Panel builders fit motor starters three at a time in control cabinets, and wiring each one back to the supply takes time and room. They need a three-phase busbar adapter block: it clips to a mounting rail, carries three starters, feeds them, and passes the supply on to the next block from either side. We need 50,000 a year.

The fitter snaps the block on by hand, slides it along the rail to its neighbour and bridges the two with an expansion plug. Where there is vibration it is screwed to the plate with M4 screws instead. Plugs are pulled only without load. Cabinet air is dry, up to 40 °C.

The neighbours exist already:
- Starters: 45 mm pitch. They hook under lips 1 mm thick and 35 mm across, reaching 2 mm under, 10 to 16 mm either side of each centre line.
- Connecting plug, one a starter: three forks 7.5 mm apart, on contacts 5 × 2 mm, centred 50 mm above the upper lip, tips 11 mm in front of the lips.
- Expansion plug, pushed in from the front: three contacts 9 × 2 mm, on edge, 13 mm apart.
- Contactor holder, hung below each starter: two keys 27 mm apart, freed by finger.

| Subject | Target or limit |
|---|---|
| Current | 63 A through, 32 A a starter |
| Insulation | 500 V AC, 6 kV impulse; clearance 5.5 mm, creepage 8 mm |
| Fault | 10 kA peak, limited by the protection |
| Heat in the conductors | 5 W at most |
| Contact temperature rise | 65 K at most |
| Size | 135 mm wide; at most 140 high, 65 deep |
| Mass | 400 g at most |
| Rail | EN 60715, 35 × 7.5 and 35 × 15 (lips 1 and 1.5 mm) |
| Snapping on | 50 N at most |
| Release | screwdriver up to 5.5 × 1 mm, starters in place |
| Connecting plug | 100 N in and out |
| Starter hook | 50 N pull each |
| M4 screws | 1.2 N·m |
| Touch | IP20 with plugs and end covers fitted |

## Design

**What the block has to resist**

The starters fix the front of the block and the rail fixes the back. My freedom lies between them. I measure y up from the lower edge and z forward from the back.

The hard mechanical case is the connecting plug. It acts at y 120, far above the rail, whose lips sit at about y 34.5 and 69.5. A 100 N push tips the block about the upper lip and loads the lower catch with 100 × 50.8 / 35 = 145 N. A 100 N pull loads the upper hooks with 100 × 85.8 / 35 = 245 N. Compared with these, the block's weight is nothing.

**Getting three phases to nine contacts**

The expansion plug wants contacts on edge at 13 mm pitch, so I run three straight bars right across the block, on edge, at y 79, 92 and 105. Bars 10 × 2 mm leave 11 mm between faces. Laid flat they would leave 3 mm, and they would need twisting at the ends to meet the plug.

At 63 A a bar carries 63 / 20 = 3.2 A/mm². Its end blades are 9 × 2 mm, and a bevel on both faces of the front edge spreads the plug's fork. That leaves 17.3 mm², or 3.6 A/mm². In a fault, 10 kA in two neighbouring bars gives 2 × 10⁻⁷ × 10⁸ / 0.013 = 1,540 N/m. Over the 45 mm between the middle supports that bends a bar to about 58 MPa. Half-hard copper takes that; where brazing softens the bar, copper yields at about the same stress, so that spot is to be worked out.

Each starter needs a branch from every bar. I could stamp a bar and its three branches as one comb. For the phase furthest from the towers that blank is about 129 × 83 mm and only 22 % of it becomes part; interleaving two blanks still wastes more than half. So the branches are separate 5 × 2 mm strips, 3.2 A/mm² at 32 A, cut, cranked and resistance-brazed to the bar on a lap of 5 × 8 mm. There are three lengths. Bars and branches are ETP copper, tinned at the blades after brazing.

A branch rises from its bar, runs toward the towers with its underside at z 26, 12 mm above the bars, and turns up into a tower. Its foot sits on the side of the bar away from the towers. On the other side, the foot of the top phase would be 3.7 mm from the back wall, and only about 5.6 mm from the outer end of the housing joint beside the tower. On this side it is about 9 mm.

Side by side the branches are only 2.5 mm apart, so each gets its own walled lane. The shortest way round a lane wall, from a foot to the neighbouring run, is 0.7 + 1.1 + 7.0 = 8.8 mm.

A plug's fork drags on each blade with perhaps 35 N. On the longest branch that acts 43 mm from the foot and would give about 450 MPa, so the strip would bend for good. A moulded post under each run, 0.2 mm clear, cuts the lever to 7.1 mm and the stress to 75 MPa. The lane's ceiling does the same job when the plug is pulled.

**A housing that opens at the right level**

Bars with upright branches cannot be slid into a one-piece box from the side. I part the housing at z 19, above the bars: the base takes bars and catch, and the cover comes down over the nine blades. Funnels in the towers find the blade tips.

Both halves are injection moulded in flame-retardant PA6-GF30, stiff enough for thin lips. A solid body of 135 × 113 × 31 mm would weigh about 660 g, and the copper already takes 123 g of the 400 g allowed. So everything is cored, with main walls of 1.5 to 2 mm and 0.5° of draft. The starter ledges are cored through the face from below and the rail hooks through windows above them, so neither needs a side core.

Four thread-forming screws, 2.9 × 9.5 mm, hold the halves together. They run into blind bosses that rise 2.5 mm past the joint. These bosses locate the cover and lengthen the path from live metal to screw.

The connecting plug's mouths are 6.2 mm wide. The blade tips lie 1.6 mm below the mouth floor, under slots 2.6 mm wide, so a 12 mm finger stays out.

**Holding two thicknesses of rail without play**

Two fixed hooks take the upper lip. For the lower one I first consider a flexing arm moulded on the base. It must give 2.7 mm. At 25 mm long and 3 mm thick its strain is 1.5 × 3 × 2.7 / 25² = 1.9 %, more than I allow glass-filled nylon in repeated use, and a thinner arm is a poor match for 145 N. A screw clamp would hold, but it would not snap on.

So the catch is a separate moulded slide with 3.4 mm of travel and two coil springs. Each spring is 0.6 mm stainless wire, 5 mm outside, 11 active coils, about 1.2 N/mm. Pressed from 27 to 22 mm, the pair gives 12 N, rising to 20 N with the catch fully drawn. Two 45° wedges on the slide push behind the lip and hold the rail against the channel floor. On a rail 35.0 mm wide, a 1 mm lip stops the slide 0.3 mm short of its end stop and a 1.5 mm lip about 1.1 mm short, so the springs bear on the rail. At 34.7 mm, the standard's lower limit, a 1 mm lip only just meets the wedges.

The springs alone cannot hold 145 N. Behind each wedge is a flat tip, 1.8 mm behind the floor, which takes the load and passes it to the slide's plate. On a 1 mm lip the block therefore rocks 0.8 mm over 35 mm, or 1.3°, before it stops, with about 1 mm of each tip still behind the lip. A pull moves the upper side off a 1 mm lip by about 0.6 mm before the lip lies on the hooks. I accept both for a grip with almost no play at rest.

A 42° ramp lets the rail push the catch aside. The slide's tail runs to the lower edge, with an eye for the screwdriver.

**The lower edge and the M4 screws**

Each place has two keyed slots and a spring tab for the contactor holder. A rib stops the tab's head after 2.1 mm, at about 1 % strain.

The upper M4 holes lie over the rail channel, where nothing backs them. At 1.2 N·m a screw pulls about 1,500 N. Three 3 mm beams and the side wall carry it across. At the hole about 8.5 mm of width is left, 14 mm deep, which gives roughly 43 MPa before the hole's own stress rise. Whether it holds depends on that rise and on creep, both to be worked out.

**Order of assembly**

Branches are brazed to the bars in a jig that holds the blade tips, then the blades are tinned. The slide goes into the base tail first and folds flat, and the springs are nipped into their cradles. The bar nearest the towers goes in first, because the other phases' branches pass over it. Then come the cover, the four screws, the electrical test and a polyester rating label.

**Against the brief**

| Target | Verdict |
|---|---|
| 63 A / 32 A | Sections settled: 3.6 A/mm² at the worst blade |
| Contact rise 65 K | To be tested; in air at 40 °C the contacts may reach 105 °C, to be checked against the housing grade |
| Clearance 5.5, creepage 8 | Clearance met by geometry. Creepage is nominally 8.8 mm between phases, 8.5 mm to the outer end of the joint; a run pressed onto its post loses 0.2 mm, and tolerances are to be added up. 6 kV impulse to be tested |
| 10 kA peak | Bars about 58 MPa, open at the brazed spots; whole block to be tested, and only behind limiting protection |
| Heat 5 W | Met: bars 1.3 W, branches 1.1 W with all nine at 32 A, about 3 W hot |
| Size | Met: 135 × 126.7 × 56.4 mm; 130 high with the catch drawn |
| Mass 400 g | Met: 340 g |
| Both rails | Met: the catch reaches 1.8 or 1.3 mm behind the lip at rest, about 1 mm under a hard push; the narrowest rail with 1 mm lips gets hardly any spring force |
| Snapping on, 50 N | About 35 N estimated; to be tested |
| Sliding along the rail | Sprung grip of 13 to 15 N; to be tested |
| Release, starters on | The eye takes the blade, and full travel clears the widest rail by 0.7 mm; levering past the middle tab to be tested. A contactor holder at the middle place must come off first: the buyer is to be asked, and if that won't do, the tail must move |
| Plug 100 N | Hooks about 10 MPa, or 20 MPa if an outer plug loads only one of them; the slide, where its noses join the plate, is still to be calculated; the block rocks up to 1.3°; to be tested |
| Hook 50 N | 6 × 50 × 2 / 7.8 = 77 MPa at the narrow outer openings; to be tested |
| M4, 1.2 N·m | Not shown: 43 MPa before stress rise and creep; to be tested once these are known |
| Contactor holder freed by finger | Provided by the tab; force to be tested |
| IP20 | To be tested; open side sockets do not meet it alone |
| 50,000 a year | Moulding suits it; the jig's pace for 450,000 brazed joints is to be worked out |

Two more weak spots remain. The screws beside the outer towers have no earth and only basic insulation, about 8.8 mm from live metal along the joint; they need insulating caps unless the product standard exempts such small parts. And nothing holds the catch open, so the fitter needs one hand on the screwdriver while lifting the block off; the slide needs a detent at full travel.

design.py (build123d, millimetres) builds the pieces and their assembly, and ends with product, the parts list, where each made piece names the folder of its shop programs. Its other words: bodies: what moves as one, the first standing still; joins: how the copies of a body hold; joints: a tree, each at 0 in the pose drawn; stops: copies that meet at the end of a range; springs: their two ends; order: each copy with the way it comes from, and how far; show: about six seconds of the product at work; stands: false if it is held, hung or bolted down; mounted: what a wall, door or bench holds; part_of: the larger machine; limbs: a latch, tab or flap that bends as part of its piece; carries: the load of its use; yearly: how many are made in a year; spec: the ratings, loads, sizes and flows of such a product; turn: leaves its place by turning; tools: tool points with their payload.

FILE: design.py
"""Three-phase busbar adapter block for three motor starters: 63 A, 500 V, on a 35 mm rail."""
from functools import cache
from math import radians, tan

from build123d import *

# y runs from the lower edge to the towers, z from the back to the face. A pair of sizes is a span (from, to).

PITCH = 45
PLACES = (-PITCH, 0, PITCH)
HALF = 1.5 * PITCH
SEAM, FACE = 19, 31
WALL, ROOF, RIB = 1.8, 2, 1.5
CORNER_R, ROOM_R, DRAFT, SHUT_OFF, LEAD = 0.7, 0.8, 0.5, 3, 0.5
PLAY, FLOAT = 0.2, 0.3  # between two mouldings, and where a long or a third piece adds its tolerance
STRIP_Y, COVER_Y, BACK_Y = 22.8, 23.7, 113.2
SLOPE_Y, SLOPE_RISE = 92, 3.5
BULKHEAD_Y = (71, 73)  # parts the live bays from the dead room
INSIDE = HALF - WALL
OVER = 2  # a cut runs this far out of the piece
OUT = HALF + OVER

# Rear foot for a hat rail EN 60715, 35 x 7.5 or 35 x 15
CHANNEL_Y, CHANNEL_Z = (30, 69.5), 5
RAIL_RECESS, RAIL_SLOT, RAIL_REACH, RECESS_FOOT_Z = 35.6, 1.6, 1.8, 1.5
HOOK_W, HOOK_Z, HOOK_LAND, HOOK_EASE, HOOK_SEAT, SEAT_ANGLE, HOOK_WINDOW = 18, 0.5, 0.8, 0.2, 0.55, 30, 3
FLOOR_Z, LIP_Z, CATCH_Y = CHANNEL_Z + ROOF, CHANNEL_Z - RAIL_SLOT, CHANNEL_Y[1] - RAIL_RECESS

# Lower edge: at each place two keyways and a spring tab hold a contactor base
EDGE_Z, EDGE_Y, EDGE_X, FLARE = 28.5, 6.6, 55.5, 0.8
KEY_X, KEY_MOUTH_X, KEY_Y, KEY_Z = (11.4, 15.5), 14.3, (2.7, 5.8), 16.5
TAB_X, TAB_W, NOTCH_W, NOTCH_Y = 4.6, 5.4, 8.4, 8.3
ARM_Y, ARM_ROOT, TAB_SWING = (2.8, 4.2), 5.3, 5
BARB_Y, BARB_Z, HEAD_Y, HEAD_Z = 1.4, (22.3, 23), (4.6, 7.2), (26.5, 28.3)
SPINE_Y = 9.3  # a rib along the hollow back stops the tabs before they are overbent
PAD_X, PAD_Y, PAD_D, PAD_DEEP = -4.7, 3.5, 3.7, 0.2  # ejector pads at the outer places

# Four fixing holes for M4 in side pockets, and slots in the side walls
FIX_X, FIX_Y, FIX_D, FIX_BOSS_D = 60, (12.4, 58.5), 4.5, 8.5
BEAM_T, BEAM_X, CROSS_T, TIE_Y = 3, (52.5, 57.5, 62.5), 2.2, (31, 66)
POCKET_W, POCKET_Z, POCKET_FLOOR, POCKET_RIM = 9.8, 21, 3, 1.4
SIDE_SLOTS = ((27, 29.3), (67.7, 70))
WINDOW_Y, WINDOW_Z = (66.3, 70.8), 27.3

# Side sockets for the expansion plug, three bays each, L1 nearest the towers
PHASE_PITCH, FIRST_BAR_Y = 13, 105
BAR_Y = [FIRST_BAR_Y - phase * PHASE_PITCH for phase in range(3)]
DIVIDER_Y = [y - PHASE_PITCH / 2 for y in BAR_Y[:2]]
DIVIDER_T, DIVIDER_X, DIVIDER_Z, DIVIDER_BEVEL = 1.8, 61.5, 22.3, 1.2
SOCKET_X, SOCKET_Y, SILL_Z = 57.2, (74.5, 111.7), 15
END_WALL_T, END_WALL_Z = 2.2, 30
SLIT_W, SLIT_Z, GROOVE_W, GROOVE_DEEP, GROOVE_Z = 1.6, 4, 2.3, 0.7, 27
SILL_FOOT, LAP = 3.2, 2.5
SHOULDER_X, SHOULDER_Y, SHOULDER_Z = 55.6, 72.2, 29.6
FIELD_X, FIELD_L, FIELD_DEEP, MARK_OFFSET = (47.7, 54), 7.3, 0.4, 0.8
BAYS = [(DIVIDER_Y[0] + DIVIDER_T / 2, BACK_Y - RIB),
        (DIVIDER_Y[1] + DIVIDER_T / 2, DIVIDER_Y[0] - DIVIDER_T / 2),
        (BULKHEAD_Y[1], DIVIDER_Y[1] - DIVIDER_T / 2)]

# Towers for the connecting plugs, three lanes each
TOWER_HALF, TOWER_Y, TOWER_Z = 12.2, (113.7, 126.7), 56.4
LANE_PITCH, MOUTH_W, MOUTH_Z, FORK_W, FORK_Y = 7.5, 6.2, 49, 2.6, (116.6, 124.3)
LANES = (-LANE_PITCH, 0, LANE_PITCH)
LANE_W, LANE_Y, LANE_Z, SEAT_Z, SEAT_LEAD = 6.4, (115.4, 124.3), 45, 48, 1
RECESS_Y, RECESS_Z, LEAD_Z, FIN_T, FIN_BEVEL = 115, 48.5, 53.3, 1.2, 0.8
STEP_Y, STEP_Z, FLUTE_W, FLUTE_Y, FLUTE_Z = 125.4, 45.3, 5, 125.6, 23

LEDGE_Y, LEDGE_Z, LEDGE_LIP, LEDGE_GAP, LEDGE_WEB = (35.4, 70.4), 36.5, 1, 15, 2
LIP_L, HAUNCH_L = 2, 1.7  # behind the lip the roof thickens to a full wall
LOWER_L, LOWER_BEVEL, LOWER_HOLLOW = 7.6, 1, 5.8
UPPER_L, UPPER_BEVEL, UPPER_HOLLOW, UPPER_END = 7, 2, 4.4, 63.5
BOSS_Y, BOSS_D, BOSS_Z, BOSS_R = sum(LEDGE_Y) / 2, 7.5, 36.3, 0.4
BOSS_HOLE, BOSS_LEAD_D, BOSS_LEAD = 2.5, 3.4, 1
EYE_X, EYE_Y, EYE_D, EYE_Z, EYE_HOLE, EYE_LEAD_D = 17.5, 46.8, 5.5, 33.5, 3.2, 3.8
LABEL_W, LABEL_L, LABEL_T, LABEL_R, LABEL_Y = 50, 32.5, 0.1, 2, 89.5

# Rail slide and its two springs, 12 to 20 N together. Its tail runs under the middle tab to the lower edge,
# where a screwdriver up to 5.5 x 1 goes down the notch into its eye and levers it back
CATCHES = (-17.5, 17.5)
SLIDE_Y, SLIDE_TRAVEL, SLIDE_H, SWING_ROOM = (31.3, 46.4), 3.4, 7.6, 7.7
PLATE_W, PLATE_T, TONGUE_W, TONGUE_Y, GUIDE_H = 54, 2, 10, 67, 4
NOSE_W, NOSE_Z, THROAT_Y, WEDGE, RAMP = 10, 0, 34.5, 45, 42
TIP_Y, TIP_Z, TIP_L, TIP_LEAD = 36.6, LIP_Z - HOOK_EASE, 1, 0.25
TAIL_W, TAIL_T, TAIL_Y, PRY_W, PRY_Y = 7.4, 2.2, 0.2, 5.7, (1.5, 3.5)
SPRING_D, SPRING_WIRE, SPRING_COILS, SPRING_FITTED, SPRING_FREE = 5, 0.6, 11, 22, 27
CRADLE_W, CRADLE_GAP, CRADLE_Y, CHEEK_L, KEEPER_Y = 7.8, 5.6, 39.5, 4, (30, 43.3)
SPRING_Z = FLOOR_Z + PLATE_T + PLAY + SPRING_D / 2

# Cover screws, thread-forming: two in wells, two in nooks beside the outer towers.
# They sit in blind bosses, end level with the top of the bars, and have no earth
WELL_AT, WELL_D, SCREW_Z = (PITCH, 66), 6.4, 23.5
NOOK_AT, NOOK_X, NOOK_Y, NOOK_R = (29.4, 110.2), 26, 107, 3.4
SCREWS = [(side * x, y, SCREW_Z) for x, y in (WELL_AT, NOOK_AT) for side in (-1, 1)]
SCREW_D, SCREW_L, SCREW_HEAD_D, SCREW_HEAD_H = 2.9, 9.5, 5.5, 2.4
CLEAR_D, PILOT_D, PILOT_Z, PILOT_BOSS_D = 3.4, 2.5, 7, 6.2
NECK_D, NECK_Z = 5.8, SEAM + LAP

# Conductors: bars 10 x 2 for 63 A and branches 5 x 2 for 32 A, each 3.2 A/mm2; the bars' blades, 9 x 2, take 3.5.
# For 500 V and a 6 kV impulse they are over 8 from each other and from the outer end of the seam, along walls and joints.
COPPER_T, BAR_Z, BAR_END, BAR_SHOULDER, BAR_STEP = 2, (4, 14), 64.3, 55.3, 1
BRANCH_W, BEND_R, BRAZE_Z, RUN_Z = 5, 2, 6, 26
BLADE_Y, BLADE_Z, BLADE_TAPER = 119.3, 47.4, 0.8
# A bevel on both faces of every blade, coined on the bars and shaved on the branches, spreads the plug's fork
BEVEL, BEVEL_ANGLE, BEVEL_X = 0.5, 20, 57.5
BEVEL_L = BEVEL / tan(radians(BEVEL_ANGLE))


def about(middle, size):
    return middle - size / 2, middle + size / 2


def lean(height):
    return height * tan(radians(DRAFT))


def drafted(sketch, z):
    """The sketch extruded from z[0] to z[1], narrowing by the draft on its way."""
    with BuildPart() as part:
        extrude(Pos(Z=z[0]) * sketch, z[1] - z[0])
        draft(part.faces().sort_by(Axis.Z)[1:-1], Plane((0, 0, z[0]), z_dir=(0, 0, z[1] - z[0])), DRAFT)
    return part.solid()


def block(x, y, z, r=0):
    size = x[1] - x[0], y[1] - y[0]
    with BuildSketch() as sketch, Locations((sum(x) / 2, sum(y) / 2)):
        RectangleRounded(*size, r) if r else Rectangle(*size)
    return drafted(sketch.sketch, z)


def room(x, y, z):
    """A block with its corners and its far end rounded."""
    solid = block(x, y, z)
    mouth = solid.faces().sort_by(Axis.Z)[0 if z[1] > z[0] else -1]
    return solid.fillet(ROOM_R, solid.edges() - mouth.edges())


def post(at, d, z, reach=0, way=0):
    """A round post, or one drawn out by reach in the direction way."""
    with BuildSketch() as sketch, Locations(Location(at, way)):
        SlotCenterPoint((reach / 2, 0), (0, 0), d) if reach else Circle(d / 2)
    return drafted(sketch.sketch, z)


def flare(x, z):
    """The bevelled mouth of a slot in the lower edge."""
    with BuildSketch() as sketch, Locations((sum(x) / 2, FLARE)):
        Trapezoid(x[1] - x[0] + 4 * FLARE, 2.5 * FLARE, 45, align=(Align.CENTER, Align.MAX))
    return drafted(sketch.sketch, z)


def bevelled(solid, size, way):
    """The solid with a bevel on the top edge that lies furthest that way."""
    return solid.chamfer(size, None, [solid.edges().group_by(Axis.Z)[-1].sort_by(Axis((0, 0, 0), way))[-1]])


def pointed(solid, end, along):
    """The solid with lead-ins on the edges of its lower (0) or upper (-1) end that run along an axis."""
    return solid.chamfer(LEAD, None, solid.edges().group_by(Axis.Z)[end].filter_by(along))


def across(points, x):
    """An outline in y and z, extruded over the span x."""
    with BuildPart() as part:
        with BuildSketch(Plane.YZ.offset(x[0])):
            Polygon(*points, align=None)
        extrude(amount=x[1] - x[0], dir=(1, 0, 0))
    return part.part


def both(*solids):
    return [*solids, *(solid.mirror(Plane.YZ) for solid in solids)]


def each(places, *solids):
    return [Pos(x) * solid for x in places for solid in solids]


def cut(solids):
    add(solids, mode=Mode.SUBTRACT)


# Base

def slope(rise=0):
    """The wedge under the back, which lifts toward the towers so that the block can be tilted onto the rail."""
    end = SLOPE_Y + 2 * (BACK_Y - SLOPE_Y)
    return across([(SLOPE_Y, rise), (end, rise + 2 * SLOPE_RISE), (end, -OVER), (SLOPE_Y, -OVER)], (-OUT, OUT))


@cache
def base_outside():
    with BuildPart() as part:
        add(block((-HALF, HALF), (0, SOCKET_Y[1]), (SEAM, 0), CORNER_R))
        add(block((-SOCKET_X, SOCKET_X), (SOCKET_Y[0], BACK_Y), (SEAM, 0)))
        cut(slope())
        # The strip along the lower edge rises to the face
        add(block((-HALF, HALF), (0, STRIP_Y), (SEAM, FACE), CORNER_R))
        # Shelves shut the towers from behind
        add(each(PLACES, block((-TOWER_HALF, TOWER_HALF), (BACK_Y - RIB, TOWER_Y[1]), (SEAM, SEAM - WALL))))
        # Brackets carry the laps behind the sockets' end walls
        add(both(block((SOCKET_X - RIB, SOCKET_X + PLAY + RIB), (SOCKET_Y[1] - RIB, SOCKET_Y[1] + LAP), (SEAM, SEAM - WALL))))
    return part.part


def tail_groove():
    return block(about(TAB_X, TAIL_W + 4 * PLAY), (-OVER, CHANNEL_Y[0]), (0, NOSE_Z + TAIL_T + FLOAT))


@cache
def base_back_rooms():
    left, right = about(TAB_X, NOTCH_W + RIB / 2)
    with BuildPart() as part:
        # The strip is cored from the back
        add(room((-INSIDE, INSIDE), (WALL, STRIP_Y - WALL), (0, FACE - ROOF)))
        add(room((-INSIDE, INSIDE), (STRIP_Y, CHANNEL_Y[0] - RIB), (0, CHANNEL_Z)))
        # Walls stay under its edge and round its keyways, notches and pockets
        cut(block((-OUT, OUT), (0, EDGE_Y + RIB), (FACE, EDGE_Z - ROOF)))
        cut(block((-OUT, OUT), (SPINE_Y, SPINE_Y + RIB), (FACE, 0)))
        cut(each(PLACES, *both(block((KEY_X[0] - WALL, KEY_X[1] + WALL), (0, KEY_Y[1] + WALL), (FACE, KEY_Z - WALL)))))
        cut(each(PLACES, block(about(left, ROOF), (0, STRIP_Y), (FACE, 0)), block(about(right, ROOF), (0, SPINE_Y + RIB), (FACE, 0))))
        cut(both(post((FIX_X, FIX_Y[0]), POCKET_W + 2 * WALL, (FACE, POCKET_Z - POCKET_FLOOR), reach=POCKET_W)))
        cut(block((PITCH + right, FIX_X), (KEY_Y[1], SPINE_Y + RIB), (FACE, POCKET_Z - POCKET_FLOOR)))
        cut(both(post((FIX_X, FIX_Y[0]), FIX_BOSS_D, (POCKET_Z, 0))))
        # Rail channel
        add(block((-OUT, OUT), CHANNEL_Y, (0, CHANNEL_Z)))
        # Shoulders beside the slide's noses narrow it to the rail
        cut(both(block(about(CATCHES[1] + HOOK_W / 2, ROOF), (CHANNEL_Y[0] - RIB / 2, CATCH_Y), (CHANNEL_Z, RECESS_FOOT_Z))))
        # The fixing holes widen toward the back
        add(both(*(post((FIX_X, y), FIX_D + 2 * lean(z), (0, z)) for y, z in zip(FIX_Y, (POCKET_Z, SEAM)))))
    return part.part


@cache
def base_middle_room():
    tall, low = (FLOOR_Z, SEAM), (FLOOR_Z, FLOOR_Z + GUIDE_H)
    side, tongue = PLATE_W / 2 + FLOAT, TONGUE_W / 2 + PLAY
    front, cheek = SLIDE_Y[1], (STRIP_Y - RIB, STRIP_Y + CHEEK_L)
    window = SLIDE_Y[0] - SLIDE_TRAVEL, SLIDE_Y[0] + SWING_ROOM
    with BuildPart() as part:
        # The dead room over the rail, with its ribs and bosses
        add(room((-INSIDE, INSIDE), (STRIP_Y, BULKHEAD_Y[0]), (SEAM, FLOOR_Z)))
        cut(both(block(about(PITCH, RIB), (STRIP_Y - RIB, BULKHEAD_Y[1]), tall)))
        cut(both(post(WELL_AT, PILOT_BOSS_D, tall), post((FIX_X, FIX_Y[1]), FIX_BOSS_D, tall)))
        # The rail's channel stays clear under the upper fixing screws, M4 at 1.5 Nm. Three beams carry each across it,
        # and a cross rib and two ties make the slotted side wall a fourth
        cut(both(*(block(about(x, BEAM_T), (STRIP_Y - RIB, BULKHEAD_Y[1]), tall) for x in BEAM_X)))
        cut(both(block((PITCH, HALF), about(FIX_Y[1], CROSS_T), tall), *(block((BEAM_X[-1], HALF), about(y, RIB), tall) for y in TIE_Y)))
        # Guides for the slide's plate and tongue, the second pair also its stop, and cheeks and a saddle that seat each spring
        cut(both(block((side, side + RIB), (STRIP_Y - RIB, front), low), block((tongue, tongue + RIB), (front, BULKHEAD_Y[1]), tall)))
        cut(each(CATCHES, *both(block((CRADLE_GAP / 2, CRADLE_GAP / 2 + RIB), cheek, (FLOOR_Z, FLOOR_Z + SLIDE_H)))))
        cut(each(CATCHES, block(about(0, RIB), cheek, (FLOOR_Z, FLOOR_Z + PLATE_T))))
        # Windows for the slide's noses and tail, whose ends are its other stop, and windows over the fixed hooks
        add(each(CATCHES, block(about(0, NOSE_W + 4 * PLAY), window, (FLOOR_Z, 0))))
        add(block(about(TAB_X, TAIL_W + 4 * PLAY), window, (FLOOR_Z, 0)))
        add(each(CATCHES, block(about(0, HOOK_W + 2 * PLAY), (CHANNEL_Y[1] - HOOK_WINDOW, CHANNEL_Y[1] + PLAY), (FLOOR_Z, LIP_Z - HOOK_EASE))))
    return part.part


@cache
def base_bays():
    end = SOCKET_Y[1] - END_WALL_T
    with BuildPart() as part:
        # A walled bay for each bar, and at its ends the sockets, open to the side above a sill
        for near, far in BAYS:
            add(block((RIB - SOCKET_X, SOCKET_X - RIB), (near, far), (SEAM, RIB), ROOM_R))
            add(both(block((SOCKET_X, HALF - RIB), (near, min(far, end)), (SEAM, RIB)),
                     block((DIVIDER_X, OUT), (max(near, SOCKET_Y[0]), min(far, end)), (SEAM, SILL_Z))))
        # The middle sill thickens inward to its foot
        wedge = [(HALF, 0), (HALF, SILL_Z), (HALF - RIB, SILL_Z), (HALF - SILL_FOOT, 0)]
        cut(both(Pos(Y=BAR_Y[1]) * Rot(Z=-90) * across(wedge, about(0, PHASE_PITCH))))
        # Two slits part it from the dividers
        near, far = BAYS[1]
        add(both(*(block((DIVIDER_X, OUT), y, (SEAM, SLIT_Z)) for y in ((near, near + SLIT_W), (far - SLIT_W, far)))))
        # The sloping floor, the bosses for the nook screws, and slotted seats for the bars
        cut([slope(RIB), *both(post(NOOK_AT, PILOT_BOSS_D, (0, SEAM)))])
        cut(both(block(about(PITCH / 2, RIB), (BULKHEAD_Y[0], BACK_Y), (0, BAR_Z[1]))))
        for y in BAR_Y:
            slot = about(y, COPPER_T + 2 * FLOAT)
            add([block((-PITCH, PITCH), slot, (SEAM, BAR_Z[0])), block((-DIVIDER_X, DIVIDER_X), slot, (SEAM, BAR_Z[0] + BAR_STEP))])
    return part.part


@cache
def base_front_cuts():
    notch, mouth, keyed = about(TAB_X, NOTCH_W), (KEY_X[0], KEY_MOUTH_X), (FACE, KEY_Z)
    with BuildPart() as part:
        # The step along the lower edge, and the pockets at its ends
        add([block((-OUT, OUT), (-OVER, EDGE_Y), (FACE, EDGE_Z)), *both(block((EDGE_X, OUT), (0, FIX_Y[0]), (FACE, EDGE_Z)))])
        add(both(post((FIX_X, FIX_Y[0]), POCKET_W, (FACE, POCKET_Z), reach=POCKET_W)))
        add(both(block((HALF - POCKET_RIM, OUT), about(FIX_Y[0], POCKET_W), (FACE, POCKET_Z - POCKET_RIM))))
        # Keyways, and the notches for the tabs
        add(each(PLACES, *both(block(KEY_X, KEY_Y, keyed), block(mouth, (-OVER, KEY_Y[1]), keyed), flare(mouth, keyed))))
        add(each(PLACES, block(notch, (-OVER, NOTCH_Y), (FACE, 0)), flare(notch, (FACE, 0))))
        # Side slots and ejector pads
        add(both(*(block((INSIDE - RIB, OUT), y, (SEAM, FLOOR_Z)) for y in SIDE_SLOTS)))
        add(each(PLACES[::2], post((PAD_X, PAD_Y), PAD_D, (EDGE_Z, EDGE_Z - PAD_DEEP))))
    return part.part


def tab():
    """The spring tab of one place: a root bar across the notch, an arm, and a ramped head with a barb."""
    front, back = ARM_Y[0] - lean(BARB_Z[0]), ARM_Y[1] + lean(BARB_Z[0])
    outline = [(ARM_Y[0], 0), (ARM_Y[1], 0), (back, BARB_Z[0]), (HEAD_Y[1], HEAD_Z[0]), (HEAD_Y[1], HEAD_Z[1]),
               (HEAD_Y[0], HEAD_Z[1]), (BARB_Y, BARB_Z[1]), (BARB_Y, BARB_Z[0]), (front, BARB_Z[0])]
    with BuildPart() as part:
        add(across(outline, about(0, NOTCH_W + RIB)))
        cut(both(block((TAB_W / 2 - lean(FACE), NOTCH_W), (-OVER, STRIP_Y), (FACE, ARM_ROOT))))
    return Pos(TAB_X) * part.part


def make_base():
    wall, tip, end = CHANNEL_Y[1], CHANNEL_Y[1] - RAIL_REACH, (SOCKET_X + PLAY, HALF)
    with BuildPart() as base:
        add(base_outside())
        for rooms in (base_back_rooms(), base_middle_room(), base_bays(), base_front_cuts()):
            cut(rooms)
        add(each(PLACES, tab()))
        cut(tail_groove())
        # Fixed hooks for the upper lip of the rail, eased so that it enters while the block is tilted.
        # A bevel at their root seats a lip of 1 or 1.5 against the floor
        mouth, seat = LIP_Z - HOOK_EASE, LIP_Z + HOOK_SEAT
        hook = [(wall, seat), (wall - HOOK_SEAT * tan(radians(SEAT_ANGLE)), LIP_Z), (tip, mouth), (tip, mouth - HOOK_LAND),
                (wall - PLAY, HOOK_Z), (wall + RIB, HOOK_Z), (wall + RIB, seat)]
        add(each(CATCHES, across(hook, about(0, HOOK_W))))
        # The stepped end wall and the raised dividers of the sockets
        for thick, top in ((END_WALL_T, DIVIDER_Z), (WALL, END_WALL_Z)):
            add(both(block(end, (SOCKET_Y[1] - thick, SOCKET_Y[1]), (SEAM, top), CORNER_R)))
        for y in DIVIDER_Y:
            add(both(bevelled(block((DIVIDER_X, HALF), about(y, DIVIDER_T), (SEAM, DIVIDER_Z)), DIVIDER_BEVEL, (1, 0, 0))))
        # Laps cover the seam behind each end wall, and between the last bay and the side window
        add(both(block((end[0], end[0] + RIB), (SOCKET_Y[1] - RIB, SOCKET_Y[1] + LAP), (SEAM, RUN_Z))))
        add(both(pointed(block((SOCKET_X + LEAD, INSIDE - LEAD), (BULKHEAD_Y[0], BULKHEAD_Y[1] - FLOAT), (SEAM, NECK_Z)), -1, Axis.X)))
        # Posts stop the branches under the push of a plug
        add(each(PLACES, *each(LANES, pointed(block(about(0, BRANCH_W), (BACK_Y - RIB, BACK_Y), (SEAM, RUN_Z - PLAY)), -1, Axis.Y))))
        # The screw bosses rise into the cover: they locate it, and keep the screws over 8 from live metal along the joint
        for at in (WELL_AT, NOOK_AT):
            add(both(pointed(post(at, NECK_D, (SEAM, NECK_Z)), -1, GeomType.CIRCLE)))
            cut(both(post(at, PILOT_D, (NECK_Z, PILOT_Z))))
    return base.part


# Cover

@cache
def cover_outside():
    inner, outer = (LEDGE_GAP / 2, PITCH - LEDGE_GAP / 2), PITCH + LEDGE_GAP / 2
    with BuildPart() as part:
        add(block((-HALF, HALF), (COVER_Y, SOCKET_Y[0]), (SEAM, FACE), CORNER_R))
        add(block((-SOCKET_X, SOCKET_X), (BULKHEAD_Y[0], BACK_Y), (SEAM, FACE)))
        add(each(PLACES, block((-TOWER_HALF, TOWER_HALF), (BACK_Y - RIB, TOWER_Y[1]), (SEAM, TOWER_Z))))
        # The lower and the upper row of ledges
        for x in (inner, (outer, HALF - lean(FACE - SEAM))):
            add(both(bevelled(block(x, (LEDGE_Y[0], LEDGE_Y[0] + LOWER_L), (FACE, LEDGE_Z)), LOWER_BEVEL, (0, 1, 0))))
        for x in (inner, (outer, UPPER_END)):
            add(both(bevelled(block(x, (LEDGE_Y[1] - UPPER_L, LEDGE_Y[1]), (FACE, LEDGE_Z)), UPPER_BEVEL, (0, -1, 0))))
        # A boss and two eyes at each place
        boss = post((0, BOSS_Y), BOSS_D, (FACE, BOSS_Z))
        add(each(PLACES, boss.fillet(BOSS_R, boss.edges().group_by(Axis.Z)[-1])))
        add(each(PLACES, *both(post((EYE_X, EYE_Y), EYE_D, (FACE, EYE_Z), reach=EYE_D, way=-90))))
    return part.part


def blade_seat():
    """Holds the tip of a blade; its funnel finds the blade as the cover goes on."""
    near, far = BLADE_Y - FLOAT, BLADE_Y + COPPER_T + FLOAT
    throat = LANE_Z + SEAT_LEAD
    outline = [(near - SEAT_LEAD, LANE_Z), (far + SEAT_LEAD, LANE_Z), (far, throat), (far, SEAT_Z), (near, SEAT_Z), (near, throat)]
    return across(outline, about(0, BRANCH_W + 2 * FLOAT))


def ledge_core(x, edge, way, hollow):
    """The hollow of a ledge, from the edge of its lip inward."""
    lip, roof, mouth = LEDGE_Z - LEDGE_LIP, LEDGE_Z - ROOF, -PLAY / 2
    outline = [(mouth, lip), (LIP_L, lip), (LIP_L + HAUNCH_L, roof), (hollow, roof), (hollow, SEAM), (mouth - (lip - SEAM) * tan(radians(SHUT_OFF)), SEAM)]
    room = block(x, sorted((edge - way * 2 * PLAY, edge + way * hollow)), (WINDOW_Z, LEDGE_Z))
    return room & across([(edge + way * deep, z) for deep, z in outline], (0, OUT))


def keepers(z, more=0):
    """Cross ribs over each spring of the slide."""
    return both(*(block((CATCHES[1] - RIB - more, PITCH / 2), about(y, RIB + 2 * more), z) for y in KEEPER_Y))


@cache
def cover_rooms():
    up, down, held = (SEAM, FACE - ROOF), (FACE, SEAM), RUN_Z + COPPER_T + FLOAT
    first, lane = LEDGE_GAP / 2 + RIB, about(0, LANE_W)
    with BuildPart() as part:
        # The dead room, with the windows in its corners
        add(room((-INSIDE, INSIDE), (COVER_Y + WALL, BULKHEAD_Y[0]), up))
        add(both(block((SOCKET_X, INSIDE), (WINDOW_Y[0], BULKHEAD_Y[1]), (SEAM, WINDOW_Z)), block((FIX_X, OUT), WINDOW_Y, (SEAM, WINDOW_Z))))
        # Walls stay round the pockets and screw wells and under the low corners, and ribs over the slide and its springs
        cut(both(post((FIX_X, FIX_Y[1]), POCKET_W + 2 * WALL, down, reach=POCKET_W)))
        cut(both(post(WELL_AT, WELL_D + 2 * RIB, down), block(about(WELL_AT[0], WELL_D - RIB), (WELL_AT[1], BULKHEAD_Y[1]), down)))
        cut(both(block((UPPER_END - RIB, HALF), (FIX_Y[1], SOCKET_Y[0]), (FACE, WINDOW_Z))))
        cut(both(block(about(PITCH / 2, RIB + 2 * lean(FACE - SEAM)), (COVER_Y, BULKHEAD_Y[1]), down)))
        cut(keepers(down, lean(FACE - SEAM)))
        # The ledges are cored through the face: the lower row opens to the lower edge, the upper row to the towers
        for edge, way, hollow, end in ((LEDGE_Y[0], 1, LOWER_HOLLOW, INSIDE), (LEDGE_Y[1], -1, UPPER_HOLLOW, UPPER_END - RIB)):
            spans = (first, (PITCH - LEDGE_WEB) / 2), ((PITCH + LEDGE_WEB) / 2, PITCH - first), (PITCH + first, end - PLAY)
            add(both(*(ledge_core(x, edge, way, hollow) for x in spans)))
        # Rooms between the places, clear of the screw nooks, and a socket under each screw for its boss
        add(both(room((TOWER_HALF, PITCH - TOWER_HALF), (BULKHEAD_Y[1], BACK_Y - WALL), up)))
        cut(both(block((NOOK_X - RIB, PITCH), (NOOK_Y - RIB, TOWER_Y[1]), down, NOOK_R + RIB)))
        add(both(post(NOOK_AT, NECK_D + 2 * PLAY, (SEAM, NECK_Z), reach=NECK_D, way=90), post(WELL_AT, NECK_D + 2 * PLAY, (SEAM, NECK_Z))))
        # A walled lane for each branch passes under the tower's front wall, turns up, and ends in a seat for the blade
        add(each(PLACES, *each(LANES, block(lane, (BULKHEAD_Y[1], TOWER_Y[0]), up),
                               block(lane, (BULKHEAD_Y[1], LANE_Y[1]), (SEAM, held)),
                               block(lane, LANE_Y, (SEAM, LANE_Z)),
                               blade_seat())))
        cut(both(block((SHOULDER_X - WALL, HALF), (SHOULDER_Y, RECESS_Y), (FACE, held))))
        # Grooves in the socket walls, over the dividers
        add(both(*(block((SOCKET_X - GROOVE_DEEP, SOCKET_X + OVER), about(y + MARK_OFFSET, GROOVE_W), (SEAM, GROOVE_Z)) for y in DIVIDER_Y)))
    return part.part


def tower_cuts():
    wide, top, far = about(0, 2 * (TOWER_HALF + OVER)), TOWER_Z, TOWER_Y[1] + OVER
    with BuildPart() as part:
        # The front, with its recess and lead-in
        add(block(wide, (NOOK_Y, TOWER_Y[0]), (top, FACE)))
        add(block(about(0, 2 * LANE_PITCH + MOUTH_W), (NOOK_Y, RECESS_Y), (top, RECESS_Z)))
        add(across([(NOOK_Y, LEAD_Z), (TOWER_Y[0] - PLAY, LEAD_Z), (RECESS_Y, top), (NOOK_Y, top)], wide))
        # The back, with its step, bevel and flute
        add(block(wide, (STEP_Y, far), (top, STEP_Z)))
        add(across([(STEP_Y - FIN_BEVEL, top), (STEP_Y + FIN_BEVEL, top - 2 * FIN_BEVEL), (far, top)], wide))
        add(block(about(0, FLUTE_W), (FLUTE_Y, far), (STEP_Z, FLUTE_Z)))
        # Three mouths between the fins, each with a slot that lets the plug's fork reach the blade and keeps a finger out
        add(each(LANES, block(about(0, MOUTH_W), (RECESS_Y + FIN_T, far), (top, MOUTH_Z)), block(about(0, FORK_W), FORK_Y, (MOUTH_Z, LANE_Z))))
        # The slots run out through the back, level with its step
        add(each(LANES, block(about(0, FORK_W), (BLADE_Y, far), (MOUTH_Z, STEP_Z))))
    return part.part


@cache
def cover_cuts():
    low = (FACE, SHOULDER_Z)
    with BuildPart() as part:
        # Screw nooks up to the side of the outer towers, screw wells and side pockets
        add(both(block((NOOK_X, PITCH), (NOOK_Y, TOWER_Y[1]), (FACE, SCREW_Z), NOOK_R)))
        cut(both(block((PITCH - TOWER_HALF, HALF), (BAR_Y[1], TOWER_Y[1] + OVER), (SEAM, TOWER_Z))))
        add(both(post(WELL_AT, WELL_D, (FACE, SCREW_Z)), post((FIX_X, FIX_Y[1]), POCKET_W, (FACE, POCKET_Z), reach=POCKET_W)))
        # The shoulder that the expansion plug rests on, and the fields for the phase marks
        add(both(block((SHOULDER_X, OUT), (SHOULDER_Y, TOWER_Y[0] - 2 * PLAY), low), block((UPPER_END, OUT), (WINDOW_Y[0], BAR_Y[2]), low)))
        add(both(*(block(FIELD_X, about(y + MARK_OFFSET, FIELD_L), (FACE, FACE - FIELD_DEEP)) for y in BAR_Y)))
        add(each(PLACES, tower_cuts()))
    return part.part


def make_cover():
    with BuildPart() as cover:
        add(cover_outside())
        cut(cover_rooms())
        cut(cover_cuts())
        # Feet reach into the base: they keep the bars, the slide and its springs in, with play
        for near, far in BAYS:
            feet = (TOWER_HALF - RIB / 2, PITCH - TOWER_HALF + RIB / 2)
            add(both(*(pointed(block(about(x, RIB), (near + LEAD, far - LEAD), (SEAM, BAR_Z[1] + FLOAT)), 0, Axis.X) for x in feet)))
        add(both(block(about(PITCH / 2, RIB), (SLIDE_Y[0] - SLIDE_TRAVEL, SLIDE_Y[1]), (SEAM, FLOOR_Z + PLATE_T + 2 * PLAY))))
        add(keepers((SEAM, FLOOR_Z + SLIDE_H + FLOAT)))
        with Locations(*[(x, BOSS_Y, BOSS_Z) for x in PLACES]):
            CounterBoreHole(BOSS_HOLE / 2, BOSS_LEAD_D / 2, BOSS_LEAD, BOSS_Z - FACE + ROOF)
        with Locations(*[(x + side * EYE_X, EYE_Y, EYE_Z) for x in PLACES for side in (-1, 1)]):
            CounterSinkHole(EYE_HOLE / 2, EYE_LEAD_D / 2, EYE_Z - FACE + ROOF, 90)
        with Locations(*SCREWS):
            Hole(CLEAR_D / 2, SCREW_Z - SEAM)
        with Locations((-FIX_X, FIX_Y[1], POCKET_Z), (FIX_X, FIX_Y[1], POCKET_Z)):
            Hole(FIX_D / 2, POCKET_Z - SEAM)
    return cover.part


# Rail catch

SPRING_Y = STRIP_Y + lean(SEAM - SPRING_Z)


def slide_cores():
    """The room over each barb and over the tail. Behind its flat tip a barb rises as a wedge, which the springs drive behind the lip.
    A lead-in on the tip finds the back of a thick lip while the slide is lifted in its guides."""
    top, flat, point, out = FLOOR_Z + PLATE_T, TIP_Y - TIP_L, TIP_Z - TIP_LEAD, TIP_Y + PLAY
    throat = TIP_Z + (flat - THROAT_Y) * tan(radians(WEDGE))
    barb = [(THROAT_Y - lean(top), top), (THROAT_Y, throat), (flat, TIP_Z), (TIP_Y - TIP_LEAD, TIP_Z), (TIP_Y, point),
            (out, point), (out + (top - point) * tan(radians(SHUT_OFF)), top)]
    return [*each(CATCHES, across(barb, about(0, NOSE_W + 2 * PLAY))), block(about(TAB_X, TAIL_W + OVER), (-OVER, SLIDE_Y[0]), (FLOOR_Z, NOSE_Z + TAIL_T))]


def make_slide():
    """The sprung catch for the lower lip of the rail, about the same origin as the base."""
    flat, down, top = (FLOOR_Z, FLOOR_Z + PLATE_T), (FLOOR_Z, NOSE_Z), FLOOR_Z + SLIDE_H
    point = TIP_Z - TIP_LEAD
    with BuildPart() as slide:
        # A plate with a tongue that keeps it square, and an open cradle for each spring
        add([block(about(0, PLATE_W), SLIDE_Y, flat), block(about(0, TONGUE_W), (CRADLE_Y, TONGUE_Y), flat)])
        add(each(CATCHES, block(about(0, CRADLE_W), (CRADLE_Y, SLIDE_Y[1]), (FLOOR_Z, top))))
        cut(each(CATCHES, block(about(0, CRADLE_GAP), (TIP_Y, SPRING_Y + SPRING_FITTED + lean(top - SPRING_Z)), (top, flat[1]))))
        # Two noses, ramped at the back so that the lip drives them aside
        add(each(CATCHES, block(about(0, NOSE_W), (SLIDE_Y[0], TIP_Y), down)))
        cut(across([(TIP_Y, point), (TIP_Y - point * tan(radians(RAMP)), 0), (TIP_Y, 0)], about(0, PLATE_W)))
        # The cranked tail, with the eye for the screwdriver
        add(block(about(TAB_X, TAIL_W), (TAIL_Y, SLIDE_Y[0] + TAIL_T), down))
        cut([*slide_cores(), block(about(TAB_X, PRY_W), PRY_Y, (0, FLOOR_Z))])
    return slide.part


def make_spring():
    with BuildPart() as spring:
        with BuildSketch():
            Circle(SPRING_D / 2)
            Circle(SPRING_D / 2 - SPRING_WIRE, mode=Mode.SUBTRACT)
        extrude(amount=SPRING_FITTED)
    return spring.part


# Conductors

def bar_end():
    """One end of the bar in the flat: the blade of a socket, and the shoulder that locates the bar."""
    high, corner = BAR_Z[1] - BAR_Z[0], BAR_END - BLADE_TAPER
    return [(BAR_SHOULDER, 0), (BAR_SHOULDER, BAR_STEP), (corner, BAR_STEP), (BAR_END, BAR_STEP + BLADE_TAPER), (BAR_END, high - BLADE_TAPER), (corner, high)]


def bar_bevels():
    top = BAR_Z[1] - BAR_Z[0]
    return both(*(across([(top - BEVEL_L, face), (top + OVER, face), (top + OVER, edge), (top, edge)], (BEVEL_X, OUT))
                  for face, edge in ((0, BEVEL), (COPPER_T, COPPER_T - BEVEL))))


def make_bar():
    with BuildPart() as bar:
        with BuildSketch():
            Polygon(*bar_end(), *((-x, y) for x, y in reversed(bar_end())), align=None)
        extrude(amount=COPPER_T)
        cut(bar_bevels())
    return bar.part


def branch_run(phase):
    """From the foot, on the side of the bar away from the towers, to the blade."""
    return BLADE_Y - BAR_Y[phase] + 1.5 * COPPER_T


def make_branch(phase):
    """A cranked strip: its foot is brazed on the bar, its run bridges the bars, and its blade stands in the tower."""
    t, run, foot, tip = COPPER_T, branch_run(phase), BRAZE_Z - RUN_Z, BLADE_Z - RUN_Z
    point = [(run + t, tip - BEVEL_L), (run + t - BEVEL, tip), (run + BEVEL, tip), (run, tip - BEVEL_L)]
    with BuildPart() as branch:
        with BuildSketch(Plane.YZ) as side:
            Polygon((0, foot), (t, foot), (t, 0), (run + t, 0), *point, (run, t), (0, t), align=None)
            fillet([side.vertices().sort_by_distance(corner)[0] for corner in ((t, 0), (run, t))], BEND_R)
            fillet([side.vertices().sort_by_distance(corner)[0] for corner in ((0, t), (run + t, 0))], BEND_R + t)
        extrude(amount=BRANCH_W / 2, both=True)
        chamfer(branch.edges().filter_by(Axis.Y).group_by(Axis.Z)[-1], BLADE_TAPER)
    return branch.part


def branches(phase):
    branch = make_branch(phase)
    return [Pos(x + LANES[phase], BLADE_Y - branch_run(phase), RUN_Z) * branch for x in PLACES]


def make_label():
    with BuildPart() as label:
        with BuildSketch():
            RectangleRounded(LABEL_W, LABEL_L, LABEL_R)
        extrude(amount=LABEL_T)
    return label.part


def make_screw():
    r, head, point, recess = SCREW_D / 2, SCREW_HEAD_D / 2, 0.8 * SCREW_D, (SCREW_D, SCREW_D / 4)
    with BuildPart() as screw:
        with BuildSketch(Plane.XZ) as half:
            Polygon((0, -SCREW_L), (r / 5, -SCREW_L), (r, point - SCREW_L), (r, 0), (head, 0), (head, SCREW_HEAD_H), (0, SCREW_HEAD_H), align=None)
            fillet(half.vertices().group_by(Axis.Y)[-1].sort_by(Axis.X)[-1], SCREW_HEAD_H / 2)
        revolve(axis=Axis.Z)
        with BuildSketch(Plane.XY.offset(SCREW_HEAD_H)):
            Rectangle(*recess)
            Rectangle(*recess, rotation=90)
        extrude(amount=-r, mode=Mode.SUBTRACT)
    return screw.part


if __name__ == "__main__":
    bar, spring, screw = make_bar(), make_spring(), make_screw()
    along_y, on_edge = Rot(X=-90), Rot(X=90)
    assembly = Compound(children=[
        Location() * make_base(),  # Base-1
        Location() * make_cover(),  # Cover-1
        *[Pos(0, y + COPPER_T / 2, BAR_Z[0]) * on_edge * bar for y in BAR_Y],  # Phase bar
        *branches(0),  # Short branch
        *branches(1),  # Middle branch
        *branches(2),  # Long branch
        Location() * make_slide(),  # Rail slide-1
        *[Pos(x, SPRING_Y, SPRING_Z) * along_y * spring for x in CATCHES],  # Slide spring
        *[Pos(at) * screw for at in SCREWS],  # Cover screw
        Pos(0, LABEL_Y, FACE) * make_label(),  # Label-1
    ])

PHASES = list(enumerate(("Short branch", "Middle branch", "Long branch"), 1))
SPRINGS, STARTERS = list(enumerate(CATCHES, 1)), list(enumerate(PLACES, 1))
HOUSING = {"material": "PA6-GF30 V0", "finish": "#3f5c6b plastic"}
CONDUCTOR = {"material": "copper ETP", "finish": "copper"}  # half-hard, and tinned at the blades
product = {
    "name": "Three-phase busbar adapter block",
    "yearly": 50000,
    "pieces": {
        "Base": {"folder": "base", **HOUSING},
        "Cover": {"folder": "cover", **HOUSING},
        "Phase bar": {"folder": "phase_bar", **CONDUCTOR},
        "Short branch": {"folder": "short_branch", **CONDUCTOR},
        "Middle branch": {"folder": "middle_branch", **CONDUCTOR},
        "Long branch": {"folder": "long_branch", **CONDUCTOR},
        "Rail slide": {"folder": "rail_slide", **HOUSING},
        "Slide spring": {"folder": "slide_spring", "material": "stainless steel 304", "finish": "stainless steel"},
        "Cover screw": {"bought": f"TAPPING {SCREW_D}x{SCREW_L}"},
        "Label": {"folder": "label", "material": "polyester film", "finish": "white plastic"},
    },
    "bodies": {"housing": [], "slide": ["Rail slide-1"]},
    # The branches are resistance-brazed to their bars with self-fluxing silver-phosphorus foil, in a jig that holds the blades' tips.
    # The label is self-adhesive
    "joins": [*([f"{name}-{n}", f"Phase bar-{phase}", "solder"] for phase, name in PHASES for n, _ in STARTERS), ["Label-1", "Cover-1", "glue"]],
    # The rail's lower lip drives the slide back as the block snaps on, and the springs wedge it behind the lip.
    # A rail keeps it 0.3 (35 x 7.5) or 1.1 (35 x 15) off its stop, so that the springs bear on the rail
    "joints": [{"name": "catch", "type": "slide", "on": "housing", "moves": "slide", "at": [0, CATCH_Y, SPRING_Z], "axis": [0, -1, 0], "range": [0, SLIDE_TRAVEL]}],
    "stops": [{"joint": "catch", "at": at, "between": ["Rail slide-1", "Base-1"]} for at in (0, SLIDE_TRAVEL)],
    "springs": [{"copy": f"Slide spring-{n}", "from": ["housing", [x, SPRING_Y, SPRING_Z]],
                 "to": ["slide", [x, SPRING_Y + SPRING_FITTED, SPRING_Z]]} for n, x in SPRINGS],
    "limbs": [{"name": f"tab {n}", "of": "Base-1", "at": [x + TAB_X, sum(ARM_Y) / 2, ARM_ROOT], "axis": [-1, 0, 0], "range": [0, TAB_SWING],
               "box": [[x + TAB_X - TAB_W / 2 - PLAY, BARB_Y - PLAY, ARM_ROOT + PLAY], [x + TAB_X + TAB_W / 2 + PLAY, HEAD_Y[1] + PLAY, HEAD_Z[1] + PLAY]]}
              for n, x in STARTERS],
    "carries": [{"on": ["Cover-1"], "newtons": 100}],  # a starter is pressed onto the ledges
    # In use it hangs on a rail or on four screws, towers uppermost, between other blocks of its system
    "stands": False, "mounted": ["Base-1"], "part_of": "motor starter infeed system",
    "order": [
        *({"group": f"phase {phase}", "steps": [{"put": [f"Phase bar-{phase}"]}, {"put": [f"{name}-{n}" for n, _ in STARTERS], "from": [0, -1, 0], "travel": 60}]}
          for phase, name in PHASES),
        {"put": ["Base-1"]},
        # The slide goes in upright, tail first through its window, and is folded flat; then the springs are nipped into their cradles
        {"put": ["Rail slide-1"], "turn": {"at": [0, SLIDE_Y[0], FLOOR_Z], "axis": [1, 0, 0], "angle": 90}, "from": [0, 0, 1], "travel": 70},
        {"put": [f"Slide spring-{n}" for n, _ in SPRINGS], "from": [0, 0, 1], "travel": 50},
        *({"put": [part], "from": [0, 0, 1], "travel": 50} for part in ("@phase 1", "@phase 2", "@phase 3", "Cover-1")),
        {"put": [f"Cover screw-{n}" for n, _ in enumerate(SCREWS, 1)], "from": [0, 0, 1], "travel": 50},
        {"put": ["Label-1"], "from": [0, 0, 1], "travel": 30},
    ],
    "show": [
        {"move": {"catch": SLIDE_TRAVEL}, "seconds": 1.2},
        {"move": {"catch": 0}, "seconds": 0.6},
        *({"move": {f"tab {n}": angle}, "seconds": 0.7} for n, _ in STARTERS for angle in (TAB_SWING, 0)),
    ],
    "spec": {
        "volts": 500, "amps": 63, "hz": 50, "bil_kv": 6, "watts_lost": 2,
        "ka": 150,  # prospective, at 400 V, and only behind protectors that limit it to about 10 kA peak
        "ip": 20,  # only with the expansion plug or the end cover in each side socket
        "size": [2 * HALF, TOWER_Y[1], TOWER_Z], "grams": 340,
        "loads": [
            {"on": "Cover-1", "newtons": 100, "way": [0, 0, -1], "at": [PITCH, BLADE_Y, MOUTH_Z]},  # a connecting plug is pushed in
            {"on": "Cover-1", "newtons": 100, "way": [0, 0, 1], "at": [PITCH, BLADE_Y, MOUTH_Z]},  # and pulled out
            *({"on": f"{name}-3", "newtons": 35, "way": [0, 0, way], "at": [PITCH + LANES[phase - 1], BLADE_Y + COPPER_T / 2, BLADE_Z]}
              for phase, name in PHASES for way in (-1, 1)),  # its forks drag on the blades
            {"on": "Cover-1", "newtons": 50, "way": [0, 0, 1], "at": [PITCH / 3, LEDGE_Y[1], LEDGE_Z]},  # one of a starter's two hooks pulls on its ledge
        ],
        "mates": [["Base-1", "DIN foot", [0, CATCH_Y + RAIL_RECESS / 2, CHANNEL_Z], [0, 0, -1]]],
        # The lower edge swings out first, then the block lifts off the upper lip
        "swap": {"pull": [0, 0, 1], "grip": "Cover-1", "release": "catch", "live": False, "tools": True},
    },
}
